**Mini steering servo for 1:18 radio-control cars**

**Who needs it and why**
- Builders and owners of 1:18 cars and crawlers need a small position servo to steer the front wheels from the receiver's signal.
- Drivers strip gears in crashes. They want to replace them at home with a hand screwdriver.

**Performance at 6 V**
- Peak torque 0.226 N m; speed 600°/s
- Holds 0.5 kg on a 15 mm horn for long periods (0.075 N m)
- Commanded travel 90° each way, with a safe end to travel if the signal is wrong
- Free play at the output no more than 3°

**Size and mass**
- 17 g class; 19 g at most with lead
- At most 43 mm long over the mounting ears, 22 mm below the mounting face and 16 mm above it

**Must fit**
- Chassis opening 29.2 x 13.4 mm
- Rubber grommets in 4.4 mm holes, 35.6 mm apart, pushed in from the ends
- Output axis on the centreline, 8.25 mm from the midpoint of those holes
- Standard 6 mm, 25-tooth horn spline and 2.6 mm tapping horn screw
- Lead leaves low at the output end, at least 250 mm long, with the common three-way servo plug for 0.64 mm pins at 2.54 mm pitch

**Electrical**
- 4.8 to 6 V from the receiver, 7.2 V from a fresh pack; no more than 6 W at 6 V
- Pulses of 0.5 to 2.5 ms every 20 ms

**Environment**
- Track dust and changing humidity; no waterproofing
- The lead survives a 10 N pull

**Volume and cost**
- 100,000 a year
- Factory cost at most 4 US dollars, complete with lead

The designer's answer:

## What the car asks of the servo

At peak, a 15 mm horn pushes 0.226 / 0.015 = 15 N sideways on the output. The 0.5 kg load asks for 0.5 × 9.81 × 0.015 = 0.074 N m, a third of peak, for long periods.

The chassis opening sets the width. With 1 mm walls, a 12.6 mm case leaves 10.6 mm inside, so no wheel can be much over 10.2 mm across.

## Fitting motor and gears into 29 mm

| Choice | Alternative | Why it loses |
|---|---|---|
| Motor upright under a gear deck | Motor lying along the case | With its flats to the side walls, a 12 x 10 x 12 mm motor is 12 mm high either way; lying down it needs a crown gear, whose mesh depends on axial position |
| Can with two flats, 10 mm across | Round 12 mm can | 12 + 2 × 1.2 mm of wall = 14.4 mm; the opening is 13.4 mm |
| Four gear stages | Three equal stages of 5.9:1 | An 8/47 last stage needs module 0.21; its teeth would bear about 140 MPa |
| Two pins, one shared by two gears | A pin for each gear | Another 6.2 mm in the row puts a wheel's edge 15.8 mm from the middle; half the opening is 14.6 mm |
| Moulded plastic gears | Cut metal gears | Each compound gear needs a turned blank and two cutting operations, against the cost aim |
| Potentiometer on the output axis | Sensor on an earlier gear | It would miss the play of the later stages |

The motor stands at the end away from the output. The first and third gears share the middle pin, 6.525 mm from the output. The second gear runs on the end pin, almost directly above the motor's pinion. A 0.8 mm hood over the pinion carries that pin.

The third gear's wheel reaches 5.04 mm towards an output journal whose near side is only 3.5 mm away. It therefore lies below the output wheel, and the output's lower bearing is a C-shaped cradle, open where the wheel passes.

## Torque and speed through 202:1

The stages are 9/50, 10/39, 9/32 and 8/21, or 202:1.

- **Speed:** 600°/s is 100 rpm, so the motor turns at 20,200 rpm. It runs free at 22,500 rpm.
- **Torque:** the motor stalls at 2 mN m and 0.95 A. The controller stops at 0.9 A, or 1.9 mN m. At an assumed 90% per stage, the output gives 0.0019 × 202 × 0.66 = 0.25 N m.
- **Blocked output:** after 2 s the current falls to 0.4 A. At the same efficiency that still gives about 0.11 N m, above the long-term load.

## Teeth that survive a stall

Modules grow from 0.2 to 0.45 and faces from 0.9 to 3.9 mm as torque rises. The last mesh carries 0.226 / 0.00473 = 48 N. With a form factor of about 0.4, that is 48 / (3.9 × 0.45 × 0.4) = 68 MPa. Moist unfilled nylon bears about 45 MPa and a 30% glass grade about 100, so the second, third and output gears are glass filled. At their most loaded teeth these three bear 60 to 75 MPa, or up to 83 at 0.25 N m. The strengths are for single loads; repeated stalls and crash shocks must be tested on all four moulded gears.

The first gear's small pinion has only 0.42 mm between tooth root and bore, too thin to fill well with a glass grade. It stays unfilled, at an estimated 40 to 46 MPa at 0.226 N m and 44 to 51 at the calculated 0.25 N m. Moist nylon's 45 MPa would leave no sure margin, so this gear is acetal, which bears about 65 MPa, moist or dry. Its strength must still be tested.

The middle pin bends under both meshes of the third gear: (84 + 18) N mm / 0.17 mm³ = 600 MPa. Both pins are hardened steel.

## Output bearings, stops and feedback

The output runs in a whole collar above its wheel and in the cradle below, each with 0.06 mm of play. Horn and tooth forces add up to about 38 N on the collar and, with the horn pushed the other way, 54 N on the cradle. Over their contact areas that is about 3 and 8 MPa, which plain plastic bearings carry. Ball bearings would add bought parts against the cost aim.

A lug on the output gear meets ribs in the top case at 100° each way, inside the potentiometer's 110°. Stall torque puts 51 N on 0.9 mm², or 57 MPa. Four ribs in the gear's socket crush 0.05 mm onto the potentiometer's flatted shaft, so the joint has no play.

## Pieces and how they are made

At 100,000 a year, moulds pay for themselves. Bores and journals must hold 0.015 mm each way, so the gear-train moulds are single-cavity with ground core pins. The case is PBT because it takes up little moisture and keeps the gear centres in place.

| Piece | Material | Process | What the process asks |
|---|---|---|---|
| Top, middle and bottom case | PBT-GF30 | Injection moulding | 0.5° draft, even walls |
| First gear | Acetal | Injection moulding | Gates sunk into the underside; a mould cut for about 2% shrinkage, more than nylon's |
| Second, third and output gear | PA6-GF30 | Injection moulding | Rounded roots, sunk gates |
| Strain relief | TPE | Injection moulding | A slide for the lead's slot |
| Label | PET film | Die cutting | Rounded corners |
| Board | FR4 | Etched, placed, reflowed | Corners notched round the screw posts |
| Motor, pinion, pins, potentiometer, screws, plug, wires | – | Bought | – |

## Board and lead

The 0.8 mm board lies above the bottom cover, with its parts under the potentiometer. The motor's tags are soldered straight into it. Its motor bridge is rated for 12 V. Three folded 20 mm wires reach the potentiometer, long enough to solder outside the case.

The lead passes through a soft sleeve, squeezed 0.3 mm by the cover. Behind the sleeve's flange, a rib on the cover kinks the wires by 0.5 mm.

## Assembly and changing gears

1. Press the pins into the middle case and the pinion onto the motor.
2. Fit and screw down the potentiometer, its wires and the lead, threaded through its sleeve, already soldered to the board.
3. Glue in the motor, put in the board and the strain relief together, and solder the motor's tags.
4. Grease and stack the first, second, third and output gears.
5. Fit the top case, the bottom cover and four 1.4 x 22 screws from below. Add the label and push the plug housing over the crimped contacts.

To change gears, the owner removes the horn and the four screws, lifts off the top case and takes the gears off in reverse order.

## Check against the brief

| Target | Verdict |
|---|---|
| 0.226 N m | To be tested; 0.25 N m calculated |
| 600°/s | To be tested; gear drag must stay below the 0.2 mN m that the motor has left at that speed |
| 0.5 kg on a 15 mm horn | To be tested for motor heat; torque suffices |
| 90° each way, safe end | Travel met, stops at 100°; stop impact to be tested |
| Play up to 3° | To be tested; estimated 2.5° |
| 19 g, 17 g class | To be weighed; estimated 17 g |
| 43 mm long; 22 mm below, 16 mm above | Met: 39.1, 19.3 and 13.7 mm |
| Opening 29.2 x 13.4 mm | Met by the body, 28.8 x 12.9 mm at its widest; the soft sleeve stands out 5.6 mm and must bend on the way in, to be tested |
| Grommets, output position, spline, horn screw, plug | Met: 4.4 mm holes 35.6 mm apart, open 3.9 mm to the ends; axis on the centreline, 8.25 mm from their midpoint; 6 mm, 25 teeth; 2.1 mm hole for the 2.6 mm screw; three 0.64 mm sockets at 2.54 mm |
| Lead 250 mm | Met, over 280 mm free |
| 4.8 to 7.2 V, servo pulses | To be tested; motor bridge rated for 12 V, but motor and plug are listed for 6 V, so their makers must confirm 7.2 V |
| 6 W at 6 V | Met: 6 V × (0.9 + 0.005) A = 5.4 W, logic included |
| Dust and humidity | To be tested |
| 10 N pull on the lead | To be tested |
| Gear change with a screwdriver | Four screws free the four moulded gears; the pull that takes the output gear off the potentiometer's shaft is to be tested. The brass pinion is pressed onto the motor and stays there; the weaker acetal teeth that it drives strip first |
| 4 US dollars | Not costed, so quotes are needed before release; moulded gears, plain bearings, a brushed motor and a potentiometer serve it |
| 100,000 a year | Moulding suits it; capacity not checked, to be worked out from moulding and assembly times |

What these choices cost, and what stays open:

- The first gear's pinion carries up to 51 MPa at the calculated 0.25 N m, against about 65 for acetal. There is no clutch, and if the train loses less than assumed, tooth stresses rise in proportion, so the strength test stands. Should the output give more than 0.25 N m on test, the controller's 0.9 A limit must come down, which spares every gear.
- The small bearing plays need precision moulds. At an ordinary 0.1 mm tolerance some gears would bind. Even 0.015 mm can use up the pins' 0.01 mm press in the middle case, so their sockets must be tighter or the pins glued.
- Stepped lips close three sides of each seam. The lead end has a plain butt joint, and the shaft has no seal. If the dust test finds grit inside, they need a lip and a shaft seal.
- Full torque lasts only 2 s against a blocked output.

design.py (build123d, millimetres) builds the pieces and their assembly, and ends with product, the parts list, where each made piece names the folder of its shop programs. Its other words: bodies: what moves as one, the first standing still; joins: how the copies of a body hold; joints: a tree, each at 0 in the pose drawn; couples: gears, screws, belts and cables; cables: drawn only; order: each copy with the way it comes from, and how far; show: about six seconds of the product at work; yearly: how many are made in a year; spec: the ratings, loads, sizes and flows of such a product; drives: what moves each axis; tools: tool points with their payload.

FILE: design.py
"""Mini radio-control servo, 17 g class: three-part case, four spur stages, potentiometer feedback."""

import math

from build123d import *


# Case. Its three mouldings share one datum: the middle of the case, on the floor.
case_l, case_w, corner_r = 28.5, 12.6, 0.8  # at the upper seam
wall, low_wall, inner_r, draft = 1.0, 1.2, 0.3, 0.5  # walls above and below the gear deck
base_z, low_seam_z, seam_z = 0.3, 2.9, 18.9
lip_w, lip_h, lip_play, lip_short = 0.45, 0.5, 0.05, 2.7  # stepped lips in both seams, ending short of the screws
lead_in = 0.15

# Top case
shoulder_z, shoulder_edge = 27.7, 0.2
slope_x, slope_angle, slope_blend = -3.2, 13, 3
pad_x, pad_z, pad_inset, pad_edge = -0.9, 28.2, 0.45, 0.25
plateau_z, plateau_edge, plateau_r = 28.0, 0.35, 0.6
plateau_foot_z = 25.0
plateau_foot = (-13.3, -1.7, 11.7)  # from x, to x, width
plateau_top = (-11.5, -2.1, 11.3)
boss_d, boss_z, boss_edge = 9.7, 28.9, 0.4
foot_blend = 0.2  # round the boss, the pad and the plateau
ear_span, ear_w, ear_z, ear_t, ear_r, ear_edge = 39.1, 12.2, 19.3, 1.9, 0.6, 0.2
ear_pitch, ear_hole_d, ear_mouth, ear_blend = 35.6, 4.4, 3.9, 0.3
label_x, label_l, label_w, label_t, label_r = -6.9, 8.0, 10.0, 0.2, 0.5
ceiling_z = shoulder_z - wall
pin_boss_d, rib_t, rib_z = 2.8, 0.8, 24.2

# Case screws: pan-head tapping screws 1.4 x 22, standing a little proud of the cover
screw_d, screw_l, head_d, head_h = 1.4, 22, 2.7, 1.16
screw_x, screw_y, notch_r = 12.65, 4.7, 1.7
clear_d, pilot_d, post_r = 1.55, 1.1, 1.65
pilot_ends = {-1: 24.4, 1: 26.8}  # height of the pilot holes' ends at each end of the case
screw_places = [(i * screw_x, j * screw_y) for i in (-1, 1) for j in (-1, 1)]
cover_edge, seat_edge = 0.4, 0.3

# Bores, journals and sockets of the gear train are held to 0.015 each way, by ground core pins in single-cavity moulds
# Gear train, 202 : 1. Each stage: module, teeth of pinion and wheel, their profile shifts, pressure angle
stages = [(0.2, 9, 50, 0.45, -0.55, 20), (0.25, 10, 39, 0.4, 0, 20), (0.3, 9, 32, 0.45, -0.2, 20), (0.45, 8, 21, 0.3, -0.3, 25)]
backlash = [(0.06, 0.12), (0, 0.12), (0.07, 0.03), (0.03, 0.07)]  # in modules, off the teeth of pinion and wheel; the plastic gears grow into it in heat and damp
root_room, pinion_topping, root_round = 0.25, 0.05, 0.5  # in modules
motor_root_room = 0.4  # in modules: the motor's pinion has deep fine-pitch roots, since the first wheel's tips grow into them in heat and damp
centres = [m * ((pinion + wheel) / 2 + pinion_shift + wheel_shift) for m, pinion, wheel, pinion_shift, wheel_shift, _ in stages]
output_x = case_l / 2 - 6.0
middle_x = output_x - centres[3]
end_x = middle_x - centres[2]
motor_x = middle_x - centres[0]
wheel_z = [15.95, 18.3, 19.9, 22.4]  # underside of each wheel
wheel_t = [0.9, 1.3, 2.2, 3.9]  # face widths
end_play, head_play, tip_room = 0.05, 0.1, 0.15  # under a gear, over it and round its tips
middle_pin_d, middle_pin_z, middle_pin_l = 1.2, 15.6, 12
end_pin_d, end_pin_z, end_pin_l = 1.0, 17.65, 8
pin_room = (0.15, 0.35)  # over the middle and the end pin
socket_mouth, guide_mouth = 0.1, 0.3  # lead-ins of the sockets; the end pin meets the top case first and guides it
bore_play, socket_play, pin_press = 0.03, 0.01, 0.01  # on the pins: of the gears and of the top case; tight in the middle case
middle_bore, end_bore = middle_pin_d + bore_play, end_pin_d + bore_play
pinion_z, pinion_l, pinion_bore = 15.8, 1.2, 0.98
first_hub_d, first_hub_h = 4.6, 2.05
second_top_z, second_recess = 22.45, 0.6  # the recess takes the end pin's boss
nose_d, nose_h = 1.9, 0.15  # plain thrust faces on the pinions of the first and second gear
web_recess = (3.4, 7.0, 0.6)  # under the third gear: inner and outer diameter, depth
gate_r, gates, dimple_d, dimple_depth = 2.6, 3, 1.3, 0.2  # each gear has a ring of pin gates, sunk into its underside

# Output: the standard 6 mm, 25-tooth servo spline, cored for a 2.6 mm horn screw
spline_d, spline_root_d, spline_teeth, spline_z, top_z, spline_edge = 6.0, 5.6, 25, 29.0, 33.0, 0.6
horn_hole_d, horn_hole_depth, horn_mouth = 2.1, 5.3, 0.3
journal_d, journal_play, journal_mouth = 6.1, 0.06, 0.25
output_top_z = wheel_z[3] + wheel_t[3]
collar_d = 7.6  # the top case's bearing collar
output_recess = (3.6, 5.7, 2.2)  # takes the cradle: inner and outer diameter, depth
output_relief_d = 7.4  # the sunk ring that takes its gates
key_relief, crush_r, crush = 0.08, 0.15, 0.05  # the socket grips the potentiometer's shaft by four ribs, which it crushes
crush_pitch, crush_angle = 1.1, 130  # two stand on the flat, two on the round
travel, stop_angle, stop_rib_angle = 90, 100, 15  # each way from the centre: as commanded, and to the stop ribs; their width
lug_r, lug_top_r, lug_rim, lug_h, lug_angle = 5.0, 4.2, 0.65, 1.3, 45

# Board, motor and potentiometer
board_z, board_t, board_w, board_from, board_to, board_r = 2.1, 0.8, 10.1, -12.3, 10.8, 0.8
board_top_z = board_z + board_t
board_room = 0.2  # between the board and the cover's corner blocks
motor_d, motor_flats, motor_l, motor_shaft_d = 12.0, 10.0, 12.0, 1.0  # N10 frame
motor_tail_d, tag_pitch, tag_w, tag_t, tag_l, tag_hole_d = 3.0, 8.6, 1.0, 0.2, 1.2, 1.2
bush_d, bush_h = 4.0, 0.7  # the same on motor and potentiometer
pot_d, pot_h, pot_shaft_d, pot_flat, pot_shaft_l, pot_key_l = 9.0, 4.5, 2.0, 1.5, 11.2, 4.0
pot_tab_t, pot_screw, pot_screw_l = 0.8, (3.3, -3.6), 4
pot_tag_pitch, pot_tag_y, pot_tag_l = 1.8, 3.0, 1.5
armature_d, armature_l, commutator_d, motor_end = 8.0, 7.0, 2.4, 1.1
wiper_d, wiper_t, wiper_depth = 6.8, 1.6, 1.5
seat_play, bush_play, sleeve_play = 0.04, 0.03, 0.01  # in the pockets, in the deck's holes, and in the motor's own bearings

# Middle case
deck_z = board_top_z + motor_l
deck_top_z = deck_z + 0.8
deck_boss_d, deck_boss_z = 2.7, 17.2
hood_d, hood_under_z, hood_z, hood_boss_d = 5.7, 17.2, 18.0, 2.3
cradle_d, cradle_wrap, gusset_z = 5.5, 255, 22.0
saddle_depth, divider_x = pot_h - pot_tab_t, (0.8, 4.9)
flat_rib_pitch, flat_rib_depth = 4.4, 6.0

# Lead, strain relief and plug
wire_d, lead_z, lead_l = 1.2, 4.3, 300
sleeve_l, sleeve_root, sleeve_tip, sleeve_r = 5.6, (5.6, 3.2), (5.0, 2.4), 0.4
notch_w, notch_h = 4.9, 2 * (lead_z - low_seam_z)  # in the end wall
neck_squeeze, slot_squeeze = 0.3, 0.1  # the cover presses the neck onto the lead
flange_w, flange_h, flange_t = 5.9, 4.4, 0.8  # it catches behind the end wall on all four sides
grip_x, grip_w, grip_kink = 11.4, 5.0, 0.5  # a rib of the cover kinks the lead behind the flange
grip_z = lead_z - wire_d / 2 + grip_kink
lead_hole_d, hookup_d, hookup_hole_d = 0.7, 0.6, 0.5  # the holes take the stripped ends
lead_pads = [(9.7, j * 1.7) for j in (-1, 0, 1)]  # ground, supply, pulse
pot_pads = [(6.4 + i * 1.4, 4.0) for i in (-1, 0, 1)]  # logic supply, wiper, ground
fold_y, fold_r = -2.5, 2.1  # the potentiometer's wires lie folded between it and the board
plug_l, plug_w, plug_t, plug_pitch, plug_key, plug_nose = 14.0, 7.9, 2.7, 2.54, 0.6, 0.8  # JR servo plug
contact_w, contact_l, crimp_l, header_pin = 1.7, 4.6, 6.0, 0.64
lance_l, lance_w, lance_barb, window_l = 3.0, 1.2, 0.4, 5.0

ON_BASE = (Align.CENTER, Align.CENTER, Align.MIN)
HANGING = (Align.CENTER, Align.CENTER, Align.MAX)


def level(z):
    return Plane.XY.offset(z)


def spread(z):
    """How far the drafted walls stand out at height z, against the upper seam."""
    return (seam_z - z) * math.tan(math.radians(draft))


def outline(z, inset=0.0):
    """The case's outline at height z."""
    grow = spread(z) - inset
    with BuildSketch(level(z)) as sketch:
        RectangleRounded(case_l + 2 * grow, case_w + 2 * grow, max(corner_r + grow, 0.3))
    return sketch.sketch


def panel(z, x0, x1, width, radius):
    """A rounded rectangle from x0 to x1 at height z."""
    with BuildSketch(level(z)) as sketch:
        with Locations(((x0 + x1) / 2, 0)):
            RectangleRounded(x1 - x0, width, radius)
    return sketch.sketch


def ear_outline(z, inset=0.0):
    """Both ears: flush with the side walls at their roots, a little narrower at their tips."""
    half = [(case_l / 2 - corner_r, case_w / 2 + spread(ear_z) - 0.02 - inset), (ear_span / 2, ear_w / 2 - inset)]
    end = [(x, -y) for x, y in half] + half[::-1]
    with BuildSketch(level(z)) as sketch:
        Polygon(*end, *[(-x, -y) for x, y in end], align=None)
        fillet([v for v in sketch.vertices() if abs(v.X) > case_l / 2], ear_r)
    return sketch.sketch


def corners(radius):
    """The four corners that reach so far inward from the screws."""
    reach = 4.0
    with BuildSketch() as sketch:
        with Locations(*[(x + math.copysign(reach - radius, x), y + math.copysign(reach - radius, y)) for x, y in screw_places]):
            RectangleRounded(2 * reach, 2 * reach, radius)
    return sketch.sketch


def room(z, depth, post, thick=wall):
    """The inside of the case between its corner posts, so deep from its open face at height z."""
    grow = spread(z) - thick
    posts = corners(post)
    with BuildPart() as part:
        with BuildSketch(level(z)):
            Rectangle(case_l + 2 * grow, case_w + 2 * grow)
            add(posts, mode=Mode.SUBTRACT)
        extrude(amount=depth, taper=draft)
        upright = [e for e in part.edges() if e.bounding_box().size.Z > abs(depth) / 2]
        fillet([e for e in upright if abs(e.center().X) > screw_x + inner_r or abs(e.center().Y) > screw_y + inner_r], inner_r)
    return part.part


def lips(z, thick, play=0.0):
    """The lips of a seam, on the inner half of each wall but the one at the lead's end; with play, the rebates that take them."""
    x, y = case_l / 2 + spread(z) - thick, case_w / 2 + spread(z) - thick
    inward = 2 * play
    with BuildSketch(level(z)) as sketch:
        with Locations(*[(0, j * (y + (lip_w + play - inward) / 2)) for j in (-1, 1)]):
            Rectangle(2 * (screw_x - lip_short + play), lip_w + play + inward)
        with Locations((-x - (lip_w + play - inward) / 2, 0)):
            Rectangle(lip_w + play + inward, 2 * (screw_y - lip_short + play))
    return sketch.sketch


def lip_set(z, thick):
    with BuildPart() as part:
        extrude(lips(z, thick), lip_h)
        chamfer(part.edges().group_by(Axis.Z)[-1], lead_in / 2)
    return part.part


def slope(below=0.0):
    """The plane of the sloping shoulder."""
    lean = math.radians(slope_angle)
    return Plane((slope_x, 0, shoulder_z - below), z_dir=(-math.sin(lean), 0, math.cos(lean)))


def sector(z, radius, angle, x=0.0):
    """A sector about (x, 0) that opens toward +x."""
    with BuildSketch(level(z)) as sketch:
        with BuildLine():
            arc = CenterArc((x, 0), radius, -angle / 2, angle)
            Polyline(arc @ 1, (x, 0), arc @ 0)
        make_face()
    return sketch.sketch


def polar(radius, angle):
    return Vector(radius * math.cos(angle), radius * math.sin(angle))


def tip_radius(stage, pinion=False):
    m, z_pinion, z_wheel, pinion_shift, wheel_shift, _ = stages[stage]
    return m * (z_pinion / 2 + 1 + pinion_shift - pinion_topping if pinion else z_wheel / 2 + 1 + wheel_shift)


def teeth(stage, z, facing, pinion=False):
    """Involute teeth of one stage, with fully rounded roots. A pinion turns a tooth, a wheel a gap, to its mate at the angle facing."""
    m, z_pinion, z_wheel, pinion_shift, wheel_shift, pressure_angle = stages[stage]
    count, shift = (z_pinion, pinion_shift) if pinion else (z_wheel, wheel_shift)
    thinning = backlash[stage][0 if pinion else 1]
    alpha, pitch = math.radians(pressure_angle), 2 * math.pi / count
    base_r, tip_r = m * count / 2 * math.cos(alpha), tip_radius(stage, pinion)
    root_r = centres[stage] - tip_radius(stage, not pinion) - m * (motor_root_room if pinion and stage == 0 else root_room)
    at_base = (math.pi / 2 + 2 * shift * math.tan(alpha) - thinning) / count + math.tan(alpha) - alpha
    first, last = (math.sqrt(max((r / base_r) ** 2 - 1, 0)) for r in (root_r + m * root_round, tip_r))
    rolls = [first + (last - first) * math.sqrt(k / 4) for k in range(5)]
    flank = [(base_r * math.hypot(1, t), at_base - t + math.atan(t)) for t in rolls]
    with BuildSketch(level(z)) as sketch:
        with BuildLine():
            for k in range(count):
                a = math.radians(facing) + (k if pinion else k + 0.5) * pitch
                rising = Spline([polar(r, a - half) for r, half in flank])
                falling = Spline([polar(r, a + half) for r, half in reversed(flank)])
                ThreePointArc(rising @ 1, polar(tip_r, a), falling @ 0)
                ThreePointArc(falling @ 1, polar(root_r, a + pitch / 2), polar(flank[0][0], a + pitch - flank[0][1]))
        make_face()
    return sketch.sketch


def lug(z, angle, room=0.0):
    """The stop lug on the output gear, about +x, outside the bearing collar; with room and a wider angle, the groove that it runs in."""
    inner_r, outer_r = collar_d / 2 + tip_room - room, lug_r + room
    over = z + room + end_play if room else z
    with BuildPart() as part:
        with BuildSketch(Plane.XZ.rotated((0, 0, -angle / 2))):
            Polygon((inner_r, z), (outer_r, z), (outer_r, over + lug_rim), (lug_top_r + room, over + lug_h), (inner_r, over + lug_h), align=None)
        revolve(axis=Axis.Z, revolution_arc=angle)
    return part.part


def dimples():
    """The hollows in a wheel's underside that keep the stubs of its gates off its neighbours."""
    with BuildPart() as part:
        with PolarLocations(gate_r, gates):
            Cone(dimple_d / 2, dimple_d / 2 - dimple_depth, dimple_depth, align=ON_BASE)
    return part.part


def ring(z, inner_d, outer_d):
    with BuildSketch(level(z)) as sketch:
        Circle(outer_d / 2)
        Circle(inner_d / 2, mode=Mode.SUBTRACT)
    return sketch.sketch


def rims(part, diameter, *heights):
    """The round edges of that diameter at those heights."""
    rounds = part.edges().filter_by(GeomType.CIRCLE)
    return [e for e in rounds if abs(2 * e.radius - diameter) < 0.012 and any(abs(e.arc_center.Z - z) < 1e-3 for z in heights)]


def make_top_case():
    with BuildPart() as pad:
        grow = spread(shoulder_z) - pad_inset
        extrude(panel(ceiling_z, pad_x, case_l / 2 + grow, case_w + 2 * grow, corner_r - pad_inset), pad_z - ceiling_z, taper=draft)
        fillet(pad.edges().group_by(Axis.Z)[-1], pad_edge)
        with Locations((output_x, 0, pad_z)):
            Cylinder(boss_d / 2, boss_z - pad_z, align=ON_BASE)
        fillet(rims(pad, boss_d, boss_z), boss_edge)
        fillet(rims(pad, boss_d, pad_z), foot_blend)
    with BuildPart() as plateau:
        loft([panel(plateau_foot_z, *plateau_foot, plateau_r), panel(plateau_z, *plateau_top, plateau_r)], ruled=True)
        fillet(plateau.edges().group_by(Axis.Z)[-1], plateau_edge)
    with BuildPart() as ears:
        extrude(ear_outline(ear_z), ear_t, taper=draft)
        with BuildSketch(level(ear_z)):
            with GridLocations(ear_pitch, 0, 2, 1):
                Circle(ear_hole_d / 2)
            with GridLocations(ear_span, 0, 2, 1):
                Rectangle(ear_span - ear_pitch, ear_mouth)
        extrude(amount=ear_t, mode=Mode.SUBTRACT)
        fillet([e for e in ears.edges().filter_by(lambda e: e.bounding_box().size.Z > ear_t / 2) if abs(abs(e.center().Y) - ear_mouth / 2) < 0.01], ear_blend)
        fillet(ears.edges().group_by(Axis.Z)[-1], ear_edge)
    with BuildPart() as ear_roots:
        top = ear_z + ear_t
        extrude(outline(top - 1, -2 * ear_blend), 1)
        extrude(outline(top), 2 * ear_blend, taper=draft)
        fillet([e for e in ear_roots.edges().filter_by_position(Axis.Z, top - 0.01, top + 0.01) if abs(e.center().X) < case_l / 2 and abs(e.center().Y) < case_w / 2], ear_blend)
        loft([ear_outline(top - ear_blend), ear_outline(top + ear_blend, 2.5 * ear_blend)], ruled=True, mode=Mode.INTERSECT)
    with BuildPart() as gear_room:
        add(room(seam_z, ceiling_z - seam_z, post_r))
        split(bisect_by=slope(wall), keep=Keep.BOTTOM)
        loft([panel(z - wall, x0 + wall + 0.4, x1 - wall, w - 2 * wall, plateau_r) for z, (x0, x1, w) in ((plateau_foot_z, plateau_foot), (plateau_z, plateau_top))], ruled=True)
        add(room(seam_z, plateau_z - seam_z, post_r), mode=Mode.INTERSECT)
        with BuildSketch(level(seam_z)):
            with Locations((output_x, 0)):
                Circle(tip_radius(3) + tip_room + spread(seam_z) - spread(ceiling_z))
        extrude(amount=ceiling_z - seam_z, taper=draft)
        # Boss and cross rib for the end pin
        with BuildSketch(level(plateau_z)):
            with Locations((end_x, 0)):
                Circle(pin_boss_d / 2 + 0.05)
        extrude(amount=second_top_z + head_play - plateau_z, taper=draft, mode=Mode.SUBTRACT)
        with BuildSketch(level(plateau_z)):
            with Locations((end_x, 0)):
                Rectangle(rib_t + 0.1, case_w)
        extrude(amount=rib_z - plateau_z, taper=draft, mode=Mode.SUBTRACT)
        # Boss for the middle pin, the output's bearing collar, and the two stop ribs beside it
        for x, d in ((middle_x, pin_boss_d), (output_x, collar_d)):
            with Locations((x, 0, output_top_z + head_play)):
                Cylinder(d / 2, wall, align=ON_BASE, mode=Mode.SUBTRACT)
        swing = 2 * stop_angle + lug_angle
        with BuildSketch(level(output_top_z + 2 * head_play)):
            add(sector(0, lug_r + wall / 2, swing + 2 * stop_rib_angle, output_x))
            add(sector(0, lug_r + wall, swing, output_x), mode=Mode.SUBTRACT)
        extrude(amount=wall, dir=(0, 0, 1), mode=Mode.SUBTRACT)

    with BuildPart() as case:
        extrude(outline(seam_z), shoulder_z - seam_z, taper=draft)
        split(bisect_by=slope(), keep=Keep.BOTTOM)
        fillet(case.edges().filter_by(Axis.Y).group_by(Axis.Z)[-1].sort_by(Axis.X)[0], slope_blend)
        fillet([e for e in case.edges() if e.bounding_box().min.Z > ear_z and e.bounding_box().size.Y < case_w - corner_r], shoulder_edge)
        for step in (plateau, pad):
            add(step.part)
            fillet(case.edges(Select.NEW), foot_blend)
        add([ears.part, ear_roots.part])
        add(gear_room.part, mode=Mode.SUBTRACT)
        extrude(lips(seam_z, wall, lip_play), lip_h + lip_play, mode=Mode.SUBTRACT)
        # Output bearing, whole all round; outside it the lug's groove, and a second one that cores out the roof behind the stop ribs
        with Locations((output_x, 0, output_top_z)):
            Cylinder((journal_d + journal_play) / 2, boss_z - output_top_z, align=ON_BASE, mode=Mode.SUBTRACT)
        chamfer(rims(case, journal_d + journal_play, output_top_z + head_play), journal_mouth)
        for turn, angle in ((0, swing), (180, 360 - swing - 2 * stop_rib_angle)):
            with Locations(Location((output_x, 0), turn)):
                add(lug(output_top_z, angle, tip_room), mode=Mode.SUBTRACT)
        # Pin sockets and pilot holes
        for x, d, mouth_z, mouth, end_z in ((middle_x, middle_pin_d, output_top_z + head_play, socket_mouth, middle_pin_z + middle_pin_l + pin_room[0]),
                                            (end_x, end_pin_d, second_top_z + head_play, guide_mouth, end_pin_z + end_pin_l + pin_room[1])):
            with Locations((x, 0, mouth_z)):
                Cylinder((d + socket_play) / 2, end_z - mouth_z, align=ON_BASE, mode=Mode.SUBTRACT)
            chamfer(rims(case, d + socket_play, mouth_z), mouth)
        for x, y in screw_places:
            with Locations((x, y, seam_z)):
                Cylinder(pilot_d / 2, pilot_ends[1 if x > 0 else -1] - seam_z, align=ON_BASE, mode=Mode.SUBTRACT)
        chamfer(rims(case, pilot_d, seam_z), lead_in)
    return case.part


def make_middle_case():
    with BuildPart() as motor_room:
        add(room(low_seam_z, deck_z - low_seam_z, post_r, low_wall))
        # A saddle between motor and potentiometer, a rib behind the motor, and ribs on its flats
        with BuildSketch(level(deck_z)):
            with Locations((sum(divider_x) / 2, 0)):
                Rectangle(divider_x[1] - divider_x[0], case_w)
            with Locations((motor_x - motor_d / 2 - seat_play, 0)):
                Rectangle(motor_d / 2, rib_t + 0.1, align=(Align.MAX, Align.CENTER))
        extrude(amount=-saddle_depth, taper=draft, mode=Mode.SUBTRACT)
        with BuildSketch(level(deck_z)):
            with Locations((motor_x, 0)), GridLocations(flat_rib_pitch, motor_flats + seat_play + wall, 2, 2):
                Rectangle(rib_t + 0.1, wall)
        extrude(amount=-flat_rib_depth, taper=draft, mode=Mode.SUBTRACT)
    with BuildPart() as pockets:
        for x, d in ((motor_x, motor_d), (output_x, pot_d)):
            with BuildSketch(level(deck_z - saddle_depth)):
                with Locations((x, 0)):
                    Circle(d / 2 + 2 * seat_play)
            extrude(amount=saddle_depth, taper=draft)
            with Locations((x, 0, deck_z - saddle_depth)):
                Cone(d / 2 + 2 * lead_in, d / 2, 2 * lead_in, align=ON_BASE)
        with Locations((sum(divider_x) / 2, 0, deck_z)):
            Box(divider_x[1] - divider_x[0], case_w, saddle_depth, align=HANGING, mode=Mode.INTERSECT)
    with BuildPart() as cradle:  # the output gear's lower bearing, open where the third gear passes
        top = wheel_z[3] + output_recess[2] - end_play
        lean, bore_r = spread(deck_top_z) - spread(top), (output_recess[0] + journal_play) / 2
        with Locations((output_x, 0, deck_top_z)):
            Cone(cradle_d / 2, cradle_d / 2 - lean, top - deck_top_z, align=ON_BASE)
            Cone(bore_r - lean, bore_r, top - deck_top_z, align=ON_BASE, mode=Mode.SUBTRACT)
        chamfer(cradle.edges().group_by(Axis.Z)[-1], lead_in)
        extrude(sector(deck_top_z, cradle_d, cradle_wrap, output_x), top - deck_top_z, dir=(0, 0, 1), taper=draft, mode=Mode.INTERSECT)
    with BuildPart() as gussets:  # they tie the cradle to both side walls and the end wall
        reach = case_w / 2 - wall / 2
        with BuildSketch(level(deck_top_z)):
            with Locations((output_x, 0)), PolarLocations(cradle_d / 2 - 0.3, 3, -90, 270):
                Rectangle(reach, wall, align=(Align.MIN, Align.CENTER))
        extrude(amount=gusset_z - deck_top_z, taper=draft)
        with BuildSketch(Plane.XZ):
            foot_r, head_r = case_l / 2 - wall - output_x - tip_room, cradle_d / 2 - 0.4
            Polygon(*[(output_x + r, z) for r, z in ((0, deck_top_z), (reach, deck_top_z), (reach, seam_z - tip_room), (foot_r, seam_z - tip_room), (head_r, gusset_z), (0, gusset_z))], align=None)
        revolve(axis=Axis((output_x, 0, 0), (0, 0, 1)), mode=Mode.INTERSECT)

    with BuildPart() as case:
        extrude(outline(low_seam_z), seam_z - low_seam_z, taper=draft)
        add([motor_room.part, pockets.part], mode=Mode.SUBTRACT)
        # Gear deck, with the hood that carries the end pin over the pinion
        add(room(seam_z, deck_top_z - seam_z, post_r), mode=Mode.SUBTRACT)
        hood_boss_z = wheel_z[1] + second_recess - end_play
        for x, d, z0, z1 in ((motor_x, hood_d, deck_top_z, hood_z), (end_x, hood_boss_d, hood_z, hood_boss_z)):
            with BuildSketch(level(z0)):
                with Locations((x, 0)):
                    Circle(d / 2)
                with Locations((middle_x, 0)):
                    Circle(tip_radius(0) + tip_room, mode=Mode.SUBTRACT)
            extrude(amount=z1 - z0)
        with Locations((middle_x, 0, deck_top_z)):
            Cylinder(deck_boss_d / 2, deck_boss_z - deck_top_z, align=ON_BASE)
        with Locations((motor_x, 0, deck_z), (output_x, 0, deck_z)):
            Cylinder((bush_d + bush_play) / 2, hood_under_z - deck_z, align=ON_BASE, mode=Mode.SUBTRACT)
        add([cradle.part, gussets.part])
        # Both pins are pressed down to the floors of their sockets
        for x, d, floor_z, mouth_z in ((middle_x, middle_pin_d, middle_pin_z, deck_boss_z), (end_x, end_pin_d, end_pin_z, hood_boss_z)):
            with Locations((x, 0, floor_z)):
                Cylinder((d - pin_press) / 2, mouth_z - floor_z, align=ON_BASE, mode=Mode.SUBTRACT)
            chamfer(rims(case, d - pin_press, mouth_z), socket_mouth)
        # The potentiometer's pilot hole; its twin cores out the other side
        with Locations((pot_screw[0], 0, deck_z)), GridLocations(0, 2 * abs(pot_screw[1]), 1, 2):
            Cylinder(pilot_d / 2, saddle_depth, align=HANGING, mode=Mode.SUBTRACT)
        # Screw ways, cored from both ends
        waist_z = (low_seam_z + seam_z) / 2
        for z in (low_seam_z, seam_z):
            with BuildSketch(level(z)):
                with Locations(*screw_places):
                    Circle(clear_d / 2 + spread(waist_z))
            extrude(amount=waist_z - z, taper=draft, mode=Mode.SUBTRACT)
        chamfer(rims(case, bush_d + bush_play, deck_z), lead_in)
        add(lip_set(seam_z, wall))
        extrude(lips(low_seam_z, low_wall, lip_play), lip_h + lip_play, mode=Mode.SUBTRACT)
        with Locations((case_l / 2, 0, lead_z)):
            Box(3 * low_wall, notch_w, notch_h, mode=Mode.SUBTRACT)
    return case.part


def make_bottom_cover():
    with BuildPart() as sole:
        extrude(outline(low_seam_z), base_z - low_seam_z, taper=draft)
        extrude(corners(notch_r), low_seam_z, dir=(0, 0, 1), mode=Mode.SUBTRACT)
        upright = [e for e in sole.edges() if e.bounding_box().size.Z > 1]
        fillet([e for e in upright if abs(e.center().X) > screw_x + 1 or abs(e.center().Y) > screw_y + 1], 1.5 * cover_edge)
        fillet(sole.edges().group_by(Axis.Z)[0], cover_edge)
    with BuildPart() as tray:  # the corner blocks round it keep the board and the motor from sinking
        add(room(low_seam_z, base_z + wall - low_seam_z, notch_r + rib_t, low_wall))
        fillet(tray.edges().group_by(Axis.Z)[0], inner_r - 0.1)
    with BuildPart() as grip:  # the rib that kinks the lead
        extrude(panel(base_z + wall / 2, grip_x - rib_t / 2, grip_x + rib_t / 2, grip_w, rib_t / 2 - 0.02), grip_z - base_z - wall / 2, taper=draft)
        fillet(grip.edges().group_by(Axis.Z)[-1], inner_r)

    with BuildPart() as cover:
        extrude(outline(low_seam_z), head_h - low_seam_z, taper=draft)
        fillet(cover.edges().group_by(Axis.Z)[0], seat_edge)
        add(sole.part)
        add([tray.part, room(low_seam_z, board_z - board_room - low_seam_z, post_r, low_wall + lip_play)], mode=Mode.SUBTRACT)
        add([lip_set(low_seam_z, low_wall), grip.part])
        with Locations(level(low_seam_z)), Locations(*screw_places):
            Hole(clear_d / 2)
    return cover.part


def make_label():
    with BuildPart() as label:
        with BuildSketch():
            RectangleRounded(label_l, label_w, label_r)
        extrude(amount=label_t)
    return label.part


def make_pinion():
    with BuildPart() as pinion:
        extrude(teeth(0, 0, 0, pinion=True), pinion_l, dir=(0, 0, 1))
        Hole(pinion_bore / 2)
        chamfer(rims(pinion, pinion_bore, 0), socket_mouth)
    return pinion.part


def make_first_gear():
    top, seat = wheel_z[2] - end_play - wheel_z[0], deck_boss_z + end_play - wheel_z[0]
    with BuildPart() as gear:
        extrude(teeth(0, 0, 180), wheel_t[0], dir=(0, 0, 1))
        Cylinder(first_hub_d / 2, first_hub_h, align=ON_BASE)
        fillet(rims(gear, first_hub_d, wheel_t[0]), inner_r)
        extrude(teeth(1, first_hub_h, 180, pinion=True), top - nose_h - first_hub_h, dir=(0, 0, 1))
        Cylinder(nose_d / 2, top, align=ON_BASE)
        Cylinder(deck_boss_d / 2 + tip_room, seat, align=ON_BASE, mode=Mode.SUBTRACT)
        add(dimples(), mode=Mode.SUBTRACT)
        Hole(middle_bore / 2)
        chamfer(rims(gear, middle_bore, seat), lead_in)
    return gear.part


def make_second_gear():
    top = second_top_z - wheel_z[1]
    with BuildPart() as gear:
        extrude(teeth(1, 0, 0), wheel_t[1], dir=(0, 0, 1))
        extrude(teeth(2, wheel_t[1], 0, pinion=True), top - nose_h - wheel_t[1], dir=(0, 0, 1))
        Cylinder(nose_d / 2, top, align=ON_BASE)
        Cylinder(hood_boss_d / 2 + tip_room, second_recess, align=ON_BASE, mode=Mode.SUBTRACT)
        add(dimples(), mode=Mode.SUBTRACT)
        Hole(end_bore / 2)
        chamfer(rims(gear, end_bore, second_recess), lead_in)
    return gear.part


def make_third_gear():
    with BuildPart() as gear:
        extrude(teeth(2, 0, 180), wheel_t[2], dir=(0, 0, 1))
        extrude(teeth(3, wheel_t[2], 0, pinion=True), output_top_z - wheel_z[2] - wheel_t[2], dir=(0, 0, 1))
        extrude(ring(0, *web_recess[:2]), web_recess[2], mode=Mode.SUBTRACT)
        fillet([e for d in web_recess[:2] for e in rims(gear, d, web_recess[2])], inner_r)
        Hole(middle_bore / 2)
        chamfer(rims(gear, middle_bore, 0), socket_mouth)
    return gear.part


def pot_key(z, relief=0.0):
    """The section of the potentiometer's flatted shaft; with relief all round, that of its socket."""
    with BuildSketch(level(z)) as sketch:
        Circle(pot_shaft_d / 2 + relief)
        with Locations((pot_flat - pot_shaft_d / 2 + relief, 0)):
            Rectangle(pot_shaft_d, 2 * pot_shaft_d, align=(Align.MIN, Align.CENTER), mode=Mode.SUBTRACT)
    return sketch.sketch


def serration(z, less=0.0):
    """The spline's section, with rounded crests and roots."""
    pitch = 2 * math.pi / spline_teeth
    crest, root = spline_d / 2 - less, spline_root_d / 2 - less
    middle = (crest + root) / 2
    with BuildSketch(level(z)) as sketch:
        with BuildLine():
            for k in range(spline_teeth):
                for a, r in ((k * pitch, crest), ((k + 0.5) * pitch, root)):
                    ThreePointArc(polar(middle, a - pitch / 4), polar(r, a), polar(middle, a + pitch / 4))
        make_face()
    return sketch.sketch


def make_output_gear():
    foot, top = spline_z - wheel_z[3], top_z - wheel_z[3]
    with BuildPart() as spline:
        Cylinder(journal_d / 2, top, align=ON_BASE)
        fillet(spline.edges().group_by(Axis.Z)[-1], spline_edge)
        loft([serration(foot), serration(top, spread(spline_z) - spread(top_z))], ruled=True, mode=Mode.INTERSECT)
    with BuildPart() as gear:
        extrude(teeth(3, 0, 180), wheel_t[3], dir=(0, 0, 1))
        Cylinder(journal_d / 2, foot, align=ON_BASE)
        fillet(rims(gear, journal_d, wheel_t[3]), journal_mouth)
        add(lug(wheel_t[3], lug_angle))
        add(spline.part)
        # Lower journal, drafted like the cradle that it runs in, and the socket for the potentiometer
        hub_d, recess_d, depth = output_recess
        Cylinder(recess_d / 2, depth, align=ON_BASE, mode=Mode.SUBTRACT)
        Cylinder(output_relief_d / 2, dimple_depth, align=ON_BASE, mode=Mode.SUBTRACT)
        Cone(hub_d / 2 - spread(0) + spread(depth), hub_d / 2, depth, align=ON_BASE)
        extrude(pot_key(0, key_relief), pot_key_l, dir=(0, 0, 1), mode=Mode.SUBTRACT)
        hub = min(gear.faces().group_by(Axis.Z)[0], key=lambda f: f.area)
        chamfer(hub.edges(), 1.5 * lead_in)
        on_flat = [(pot_flat - pot_shaft_d / 2 - crush + crush_r, j * crush_pitch / 2) for j in (-1, 1)]
        on_round = [polar(pot_shaft_d / 2 - crush + crush_r, j * math.radians(crush_angle)) for j in (-1, 1)]
        with Locations((0, 0, 4 * crush_r)), Locations(*on_flat, *on_round):
            Cylinder(crush_r, pot_key_l - 3 * crush_r, align=ON_BASE)
            Cone(crush_r / 10, crush_r, 1.5 * crush_r, align=HANGING)
        with BuildSketch(level(top)):
            Circle(horn_hole_d / 2)
        extrude(amount=-horn_hole_depth, taper=draft, mode=Mode.SUBTRACT)
        with Locations((0, 0, top)):
            Cone(horn_hole_d / 2 - horn_mouth, horn_hole_d / 2 + horn_mouth, 2 * horn_mouth, align=HANGING, mode=Mode.SUBTRACT)
    return gear.part


def make_strain_relief():
    """Along x, from the outer face of the end wall."""
    with BuildPart() as sleeve:
        for x, (width, height) in ((0, sleeve_root), (sleeve_l, sleeve_tip)):
            with BuildSketch(Plane.YZ.offset(x)):
                RectangleRounded(width, height, sleeve_r)
        loft(ruled=True)
        fillet(sleeve.edges().group_by(Axis.X)[-1], 0.2)
        # Neck and inner flange
        groove = low_wall + lip_play
        with BuildSketch(Plane.YZ):
            Rectangle(notch_w, notch_h + neck_squeeze)
        extrude(amount=-groove)
        with BuildSketch(Plane.YZ.offset(-groove)):
            RectangleRounded(flange_w, flange_h, sleeve_r)
        extrude(amount=-flange_t)
        with BuildSketch(Plane.YZ):
            SlotOverall(3 * wire_d - slot_squeeze, wire_d - slot_squeeze)
        extrude(amount=sleeve_l, both=True, mode=Mode.SUBTRACT)
    return sleeve.part


def make_board():
    """Its parts stand on top, beside the motor and under the potentiometer."""
    notches = corners(post_r + tip_room)
    with BuildPart() as board:
        with BuildSketch():
            with Locations(((board_from + board_to) / 2, 0)):
                RectangleRounded(board_to - board_from, board_w, board_r)
            add(notches, mode=Mode.SUBTRACT)
        extrude(amount=board_t)
        with Locations((motor_x, 0)):
            Hole(motor_tail_d / 2 + 0.1)
            with GridLocations(tag_pitch, 0, 2, 1):
                Hole(tag_hole_d / 2)
        for pads, d in ((lead_pads, lead_hole_d), (pot_pads, hookup_hole_d)):
            with Locations(*pads):
                Hole(d / 2)
    return board.part


def make_motor():  # from its front face
    with BuildPart() as motor:
        with BuildSketch():
            Circle(motor_d / 2)
            Rectangle(motor_d, motor_flats, mode=Mode.INTERSECT)
        extrude(amount=-motor_l)
        fillet(motor.edges().group_by(Axis.Z)[-1], 0.4)
        Cylinder(bush_d / 2, bush_h, align=ON_BASE)
        with Locations((0, 0, -motor_l)):
            Cylinder(motor_tail_d / 2, board_t, align=HANGING)
            with GridLocations(tag_pitch, 0, 2, 1):
                Box(tag_t, tag_w, tag_l, align=HANGING)
        with Locations((0, 0, end_play - motor_end)):
            Cylinder(armature_d / 2 + tip_room, motor_l - 2 * (motor_end - end_play), align=HANGING, mode=Mode.SUBTRACT)
        with Locations((0, 0, bush_h)):
            Hole((motor_shaft_d + sleeve_play) / 2, motor_l + bush_h)
    return motor.part


def make_motor_rotor():
    with BuildPart() as rotor:
        with Locations((0, 0, 0.1 - motor_l)):
            Cylinder(motor_shaft_d / 2, pinion_z + pinion_l - deck_z + motor_l - 0.1, align=ON_BASE)
        chamfer(rotor.edges().group_by(Axis.Z)[-1], 0.1)
        with Locations((0, 0, -motor_end)):
            Cylinder(armature_d / 2, armature_l, align=HANGING)
            Cylinder(commutator_d / 2, motor_l - 2 * motor_end, align=HANGING)
    return rotor.part


def make_potentiometer():  # from its front face
    eye = Vector(pot_screw[0] - output_x, pot_screw[1])
    with BuildPart() as pot:
        Cylinder(pot_d / 2, pot_h, align=HANGING)
        Cylinder(bush_d / 2, bush_h, align=ON_BASE)
        with BuildSketch(level(-pot_h)):
            SlotCenterPoint(eye / 2, eye, head_d + 0.1)
            with Locations(eye):
                Circle(clear_d / 2, mode=Mode.SUBTRACT)
        extrude(amount=pot_tab_t)
        with Locations((0, pot_tag_y, -pot_h)), GridLocations(pot_tag_pitch, 0, 3, 1):
            Box(0.8, 0.3, pot_tag_l, align=HANGING)
        with Locations((0, 0, end_play - wiper_depth)):
            Cylinder(wiper_d / 2 + tip_room, wiper_t + 2 * end_play, align=HANGING, mode=Mode.SUBTRACT)
        with Locations((0, 0, bush_h)):
            Hole((pot_shaft_d + seat_play) / 2, bush_h + wiper_depth)
    return pot.part


def make_potentiometer_shaft():
    key_z = pot_shaft_l - pot_key_l
    with BuildPart() as shaft:
        with Locations((0, 0, -wiper_depth)):
            Cylinder(wiper_d / 2, wiper_t, align=HANGING)
            Cylinder(pot_shaft_d / 2, key_z + wiper_depth, align=ON_BASE)
        extrude(pot_key(key_z), pot_key_l, dir=(0, 0, 1))
        chamfer(shaft.edges().group_by(Axis.Z)[-1], lead_in)
    return shaft.part


def make_screw(length):
    """Pan-head tapping screw with a cross recess."""
    with BuildPart() as screw:
        with BuildSketch(Plane.XZ):
            with BuildLine():
                Polyline((0.7 * head_d / 2, head_h), (0, head_h), (0, -length), (0.15, -length), (screw_d / 2, 0.8 * screw_d - length), (screw_d / 2, 0), (head_d / 2, 0), (head_d / 2, 0.55))
                TangentArc((head_d / 2, 0.55), (0.7 * head_d / 2, head_h), tangent=(0, 1))
            make_face()
        revolve(axis=Axis.Z)
        with Locations((0, 0, head_h)), PolarLocations(0, 2, angular_range=180):
            Box(1.5, 0.35, 0.6, align=HANGING, mode=Mode.SUBTRACT)
    return screw.part


def make_pin(diameter, length):
    with BuildPart() as pin:
        Cylinder(diameter / 2, length, align=ON_BASE)
        chamfer(pin.edges().filter_by(GeomType.CIRCLE), diameter / 10)
    return pin.part


def make_plug():
    """JR housing, along x from its wire end; two bevelled edges key it."""
    way = contact_w + 0.1
    latch_x = plug_l - plug_nose - contact_l - end_play
    with BuildPart() as plug:
        Box(plug_l, plug_w, plug_t, align=(Align.MIN, Align.CENTER, Align.CENTER))
        chamfer(plug.edges().filter_by(Axis.X).group_by(Axis.Z)[0], plug_key)
        with GridLocations(0, plug_pitch, 1, 3):
            Box(plug_l - plug_nose, way, way, align=(Align.MIN, Align.CENTER, Align.CENTER), mode=Mode.SUBTRACT)
            Box(plug_l, 1.0, 1.0, align=(Align.MIN, Align.CENTER, Align.CENTER), mode=Mode.SUBTRACT)
            # A window over each contact, and the lance that drops in behind it
            with Locations((latch_x - lance_l, 0, 0)):
                Box(window_l, way, plug_t, align=(Align.MIN, Align.CENTER, Align.MIN), mode=Mode.SUBTRACT)
        with BuildSketch(Plane.XZ):
            Polygon((latch_x - lance_l, way / 2), (latch_x - 3 * lance_barb, way / 2), (latch_x, way / 2 - lance_barb), (latch_x, plug_t / 2), (latch_x - lance_l, plug_t / 2), align=None)
        lance = extrude(amount=lance_w / 2, both=True, mode=Mode.PRIVATE)
        with GridLocations(0, plug_pitch, 1, 3):
            add(lance)
    return plug.part


def make_contact():
    """Crimp socket for a 0.64 mm square pin, along x from the back of its box."""
    with BuildPart() as contact:
        Box(contact_l, contact_w, contact_w, align=(Align.MIN, Align.CENTER, Align.CENTER))
        with Locations((0.4, 0, 0)):
            Box(contact_l, header_pin, header_pin, align=(Align.MIN, Align.CENTER, Align.CENTER), mode=Mode.SUBTRACT)
        with BuildSketch(Plane.YZ):
            with Locations((0, -0.25)):
                RectangleRounded(1.4, 1.2, 0.4)
        extrude(amount=-crimp_l / 2)
        with BuildSketch(Plane.YZ.offset(-crimp_l / 2)):
            Circle(contact_w / 2)
        extrude(amount=-crimp_l / 2)
        with BuildSketch(Plane.YZ.offset(-crimp_l)):
            Circle(wire_d / 2)
        extrude(amount=crimp_l / 2 - 0.3, mode=Mode.SUBTRACT)
    return contact.part


end_face_x = case_l / 2 + spread(low_seam_z)
plug_x, plug_y = 35, -44
plug_place = Location((plug_x, plug_y, plug_t / 2), (0, 0, 90))
contact_x = plug_l - plug_nose - contact_l
lead_arch = [(25, -0.5, 5.4, 0.2), (30, -1.0, 5.8, 0.0), (39, -1.5, 4.6, -0.12), (50, -1.6, 3.0, -0.16)]  # x, y, z, climb
loop_y, loop_r, bend_r = lead_arch[-1][1], 48, 25  # a half turn, then a quarter turn to the plug
bend_x, bend_y = plug_x + bend_r, loop_y - 2 * loop_r + bend_r
loop_x = (lead_l - math.pi * (loop_r + bend_r / 2) - (plug_y - bend_y) + end_face_x + bend_x) / 2


def lead(j):
    """The way of one wire, from its pad to its contact; j counts from the middle wire."""
    side, floor, east = j * wire_d, wire_d / 2, (1, 0, 0)
    way = [((*lead_pads[j + 1], board_top_z), (0, 0, 1)), ((grip_x, side, grip_z + wire_d / 2), east)]
    way += [((x, side, lead_z), east) for x in (end_face_x - low_wall - flange_t / 2, end_face_x + sleeve_l)]
    way += [((x, y + side, z), (1, -0.07 * (x < 35), climb)) for x, y, z, climb in lead_arch]
    for x, y, radius, angles in ((loop_x, loop_y - loop_r, loop_r, (90, 45, 0, -45, -90)), (bend_x, bend_y, bend_r, (-90, -135, -180))):
        way += [(Vector(x, y, floor) + polar(radius + side, math.radians(a)), polar(1, math.radians(a - 90))) for a in angles]
    for along, across, z in ((-10, side, floor), (0, j * plug_pitch, plug_t / 2), (contact_x - crimp_l + 1, j * plug_pitch, plug_t / 2)):
        way.append(((plug_x - across, plug_y + along, z), (0, 1, 0)))
    return [["case", list(point), list(heading)] for point, heading in way]


def hookup(i):
    """The way of one potentiometer wire, 20 mm long, from its tag round the fold to its pad; i counts from the wiper's."""
    x, y = pot_pads[i + 1]
    low_z = board_top_z + fold_r
    high_z, fold_x = low_z + 2 * fold_r, x + hookup_d
    way = [((output_x + i * pot_tag_pitch, pot_tag_y, high_z), (0, -1, 0)), ((fold_x, fold_y, high_z), (0, -1, 0)), ((fold_x, fold_y - fold_r, low_z + fold_r), (0, 0, -1)),
           ((fold_x, fold_y, low_z), (0, 1, 0)), ((x, y - fold_r, low_z), (0, 1, 0)), ((x, y, board_top_z), (0, 0, -1))]
    return [["case", list(point), list(heading)] for point, heading in way]

if __name__ == "__main__":
    case_screw, contact = make_screw(screw_l), make_contact()
    assembly = Compound(children=[
        Location((0, 0, 0)) * make_middle_case(),  # Middle case-1
        Location((0, 0, 0)) * make_top_case(),  # Top case-1
        Location((0, 0, 0)) * make_bottom_cover(),  # Bottom cover-1
        *[Location((x, y, head_h), (180, 0, 0)) * case_screw for x, y in screw_places],  # Case screw
        Location((label_x, 0, plateau_z)) * make_label(),  # Label-1
        Location((motor_x, 0, deck_z)) * make_motor(),  # Motor-1
        Location((motor_x, 0, deck_z)) * make_motor_rotor(),  # Motor rotor-1
        Location((motor_x, 0, pinion_z)) * make_pinion(),  # Motor pinion-1
        Location((middle_x, 0, middle_pin_z)) * make_pin(middle_pin_d, middle_pin_l),  # Middle pin-1
        Location((end_x, 0, end_pin_z)) * make_pin(end_pin_d, end_pin_l),  # End pin-1
        Location((middle_x, 0, wheel_z[0])) * make_first_gear(),  # First gear-1
        Location((end_x, 0, wheel_z[1])) * make_second_gear(),  # Second gear-1
        Location((middle_x, 0, wheel_z[2])) * make_third_gear(),  # Third gear-1
        Location((output_x, 0, wheel_z[3])) * make_output_gear(),  # Output gear-1
        Location((output_x, 0, deck_z)) * make_potentiometer(),  # Potentiometer-1
        Location((output_x, 0, deck_z)) * make_potentiometer_shaft(),  # Potentiometer shaft-1
        Location((*pot_screw, deck_z - pot_h), (180, 0, 0)) * make_screw(pot_screw_l),  # Potentiometer screw-1
        Location((0, 0, board_z)) * make_board(),  # Board-1
        Location((end_face_x, 0, lead_z)) * make_strain_relief(),  # Strain relief-1
        plug_place * make_plug(),  # Plug housing-1
        *[plug_place * Location((contact_x, j * plug_pitch, 0)) * contact for j in (-1, 0, 1)],  # Plug contact
    ])

stall_torque, motor_stall = 0.226, 2.0  # N m at the output and N mm at the motor, at 6 V
motor_name = "brushed DC motor N10, 6 V, 22500 rpm, 0.95 A and 2 mNm at stall, 1 mm shaft"
pot_name = "servo potentiometer 5 kOhm linear, 9 mm, 220 degrees, flatted 2 mm shaft"
up, down = [0, 0, 1], [0, 0, -1]
gears = ["Motor pinion-1", "First gear-1", "Second gear-1", "Third gear-1", "Output gear-1"]
axes = ["motor", "first gear", "second gear", "third gear", "output"]
contacts = [f"Plug contact-{k}" for k in (1, 2, 3)]

product = {
    "name": "Mini radio-control servo, 17 g",
    "yearly": 100000,
    "pieces": {
        "Middle case": {"folder": "middle_case", "material": "PBT-GF30", "finish": "#242223 plastic"},
        "Top case": {"folder": "top_case", "material": "PBT-GF30", "finish": "#242223 plastic"},
        "Bottom cover": {"folder": "bottom_cover", "material": "PBT-GF30", "finish": "#242223 plastic"},
        "Label": {"folder": "label", "material": "PET", "finish": "black plastic"},
        "Motor pinion": {"bought": f"brass motor pinion, module {stages[0][0]}, {stages[0][1]} teeth, root clearance {motor_root_room} module, bore {pinion_bore} to press on a 1 mm shaft", "material": "brass C360", "finish": "brass"},
        # The three slow gears bear 60 to 75 MPa in their tooth roots at stall, and are glass filled; the first, too thin at its pinion to fill well, is acetal
        "First gear": {"folder": "first_gear", "material": "POM", "finish": "white plastic"},
        "Second gear": {"folder": "second_gear", "material": "PA6-GF30", "finish": "white plastic"},
        "Third gear": {"folder": "third_gear", "material": "PA6-GF30", "finish": "white plastic"},
        "Output gear": {"folder": "output_gear", "material": "PA6-GF30", "finish": "white plastic"},
        "Strain relief": {"folder": "strain_relief", "material": "TPE", "finish": "black rubber"},
        "Board": {"folder": "board", "material": "FR4", "finish": "green plastic"},
        "Case screw": {"bought": f"TAPPING {screw_d}x{screw_l}", "finish": "blackened steel"},
        "Potentiometer screw": {"bought": f"TAPPING {screw_d}x{pot_screw_l}"},
        "Middle pin": {"bought": f"hardened ground steel pin {middle_pin_d:g} x {middle_pin_l}, length to 0.05", "material": "bearing steel 100Cr6", "finish": "steel"},
        "End pin": {"bought": f"hardened ground dowel pin {end_pin_d:g} x {end_pin_l}, ISO 8734", "material": "bearing steel 100Cr6", "finish": "steel"},
        # Motor and rotor together weigh an estimated 5 g
        "Motor": {"bought": motor_name, "material": "steel", "finish": "zinc steel", "grams": 3.6},
        "Motor rotor": {"bought": motor_name, "material": "steel", "finish": "copper", "grams": 1.4},
        "Potentiometer": {"bought": pot_name, "material": "PBT", "finish": "#2f8f4e plastic", "grams": 0.6},
        "Potentiometer shaft": {"bought": pot_name, "material": "steel", "finish": "steel", "grams": 0.4},
        "Plug housing": {"bought": "JR servo plug, 3-way, 2.54 mm, 6 V 3 A", "material": "PA6", "finish": "black plastic", "grams": 0.2},
        "Plug contact": {"bought": "crimp socket for a 2.54 mm servo plug, 3 A", "material": "phosphor bronze", "finish": "gold", "grams": 0.06},
    },
    "bodies": {"case": ["Middle case-1"], "output": ["Output gear-1", "Potentiometer shaft-1"], "third gear": ["Third gear-1"], "second gear": ["Second gear-1"],
               "first gear": ["First gear-1"], "motor": ["Motor rotor-1", "Motor pinion-1"]},
    "joins": [["Motor pinion-1", "Motor rotor-1", "press"], ["Motor-1", "Middle case-1", "glue"], ["Board-1", "Motor-1", "solder"], ["Label-1", "Top case-1", "glue"],
              ["Middle pin-1", "Middle case-1", "press"], ["End pin-1", "Middle case-1", "press"], ["Output gear-1", "Potentiometer shaft-1", "press"],
              *[[c, "Plug housing-1", "snap"] for c in contacts]],
    # The output's range is the controller's; the lug meets its stops 10 degrees further on
    "joints": [{"name": "output", "type": "hinge", "on": "case", "moves": "output", "at": [output_x, 0, boss_z], "axis": up, "range": [-travel, travel]},
               *[{"name": name, "type": "hinge", "on": "case", "moves": name, "at": [x, 0, z], "axis": up}
                 for name, x, z in zip(axes, (motor_x, middle_x, end_x, middle_x), (deck_z, *wheel_z))]],
    "couples": [{"follows": axes[k], "drive": axes[k + 1], "ratio": -stages[k][2] / stages[k][1], "between": gears[k:k + 2]} for k in (3, 2, 1, 0)],
    "drives": [{"joint": "output", "by": ["Motor-1", "Motor rotor-1"], "rated": round(stall_torque / 3, 3), "peak": stall_torque, "speed": 600}],
    "tools": [{"on": "Output gear-1", "at": [output_x, 0, top_z], "payload_kg": 0.5}],
    # Supply: 4.8 to 6 V from the receiver (7.2 V from a fresh pack), on the red and brown wires of the lead; 0.14 A running free, 0.9 A at stall (plug and wires 3 A).
    # Motor: on that rail, through the board's H-bridge of four MOSFETs (12 V, 3 A); its tags are soldered into the board.
    # The controller reads the motor's current on a shunt, holds it to 0.9 A, and to 0.4 A once the output has been blocked for 2 s.
    # Logic: 3.3 V, 5 mA, from that rail through a regulator, for the controller, the bridge's gates and the potentiometer.
    # Potentiometer: three wires to the board, long enough for the board to hang beside the case; the wiper goes to the controller's converter.
    # Command: 0.5 to 2.5 ms every 20 ms on the orange wire. There is no brake or stop button: without pulses the bridge is off.
    "cables": [*[{"d": wire_d, "finish": colour, "through": lead(j)} for j, colour in ((-1, "#7a3a2a plastic"), (0, "#e8301a plastic"), (1, "#ff9a1a plastic"))],
               *[{"d": hookup_d, "finish": colour, "through": hookup(i)} for i, colour in ((-1, "red plastic"), (0, "white plastic"), (1, "blue plastic"))]],
    "order": [
        {"put": ["Middle case-1"]},
        {"put": ["Middle pin-1", "End pin-1"], "from": up, "travel": 11},
        # The potentiometer and the lead are soldered to the board beforehand; it hangs beside the case until the motor is in
        {"put": ["Potentiometer-1", "Potentiometer shaft-1"], "from": down, "travel": 26},
        {"put": ["Potentiometer screw-1"], "from": down, "travel": 31},
        {"group": "motor", "steps": [{"put": ["Motor-1", "Motor rotor-1"]}, {"put": ["Motor pinion-1"], "from": up, "travel": 3}]},  # pressed flush with the shaft's end
        {"put": ["@motor"], "from": down, "travel": 22},
        # Board and strain relief go in together, with the lead already threaded and soldered
        {"put": ["Board-1"], "from": down, "travel": 32},
        {"put": ["Strain relief-1"], "from": down, "travel": 32},
        # Teeth, pins, cradle and journal get a film of silicone grease as the gears go on
        *[{"put": [gear], "from": up, "travel": 22 + 4 * k} for k, gear in enumerate(gears[1:])],
        {"put": ["Top case-1"], "from": up, "travel": 52},
        {"put": ["Bottom cover-1"], "from": down, "travel": 42},
        {"put": [f"Case screw-{k}" for k in (1, 2, 3, 4)], "from": down, "travel": 66},
        {"put": ["Label-1"], "from": up, "travel": 58},
        # The contacts are crimped to the wires before the housing is pushed over them
        {"put": contacts, "from": up, "travel": 5},
        {"put": ["Plug housing-1"], "from": [0, 1, 0], "travel": 15},
    ],
    "show": [{"move": {"output": 45}, "seconds": 0.8}, {"move": {"output": -45}, "seconds": 1.2}, {"move": {"output": travel}, "seconds": 1.4},
             {"move": {"output": -travel}, "seconds": 1.8}, {"move": {"output": 0}, "seconds": 1}],
    "spec": {"grams": 17, "volts": 6, "watts": 6, "loads": [{"joint": "output", "newton_metres": stall_torque}],
             "work": [{"drive": "motor", "by": "motor", "out": "output", "travel": 2 * travel, "newtons": 1000 * stall_torque, "rated": motor_stall}]},
}
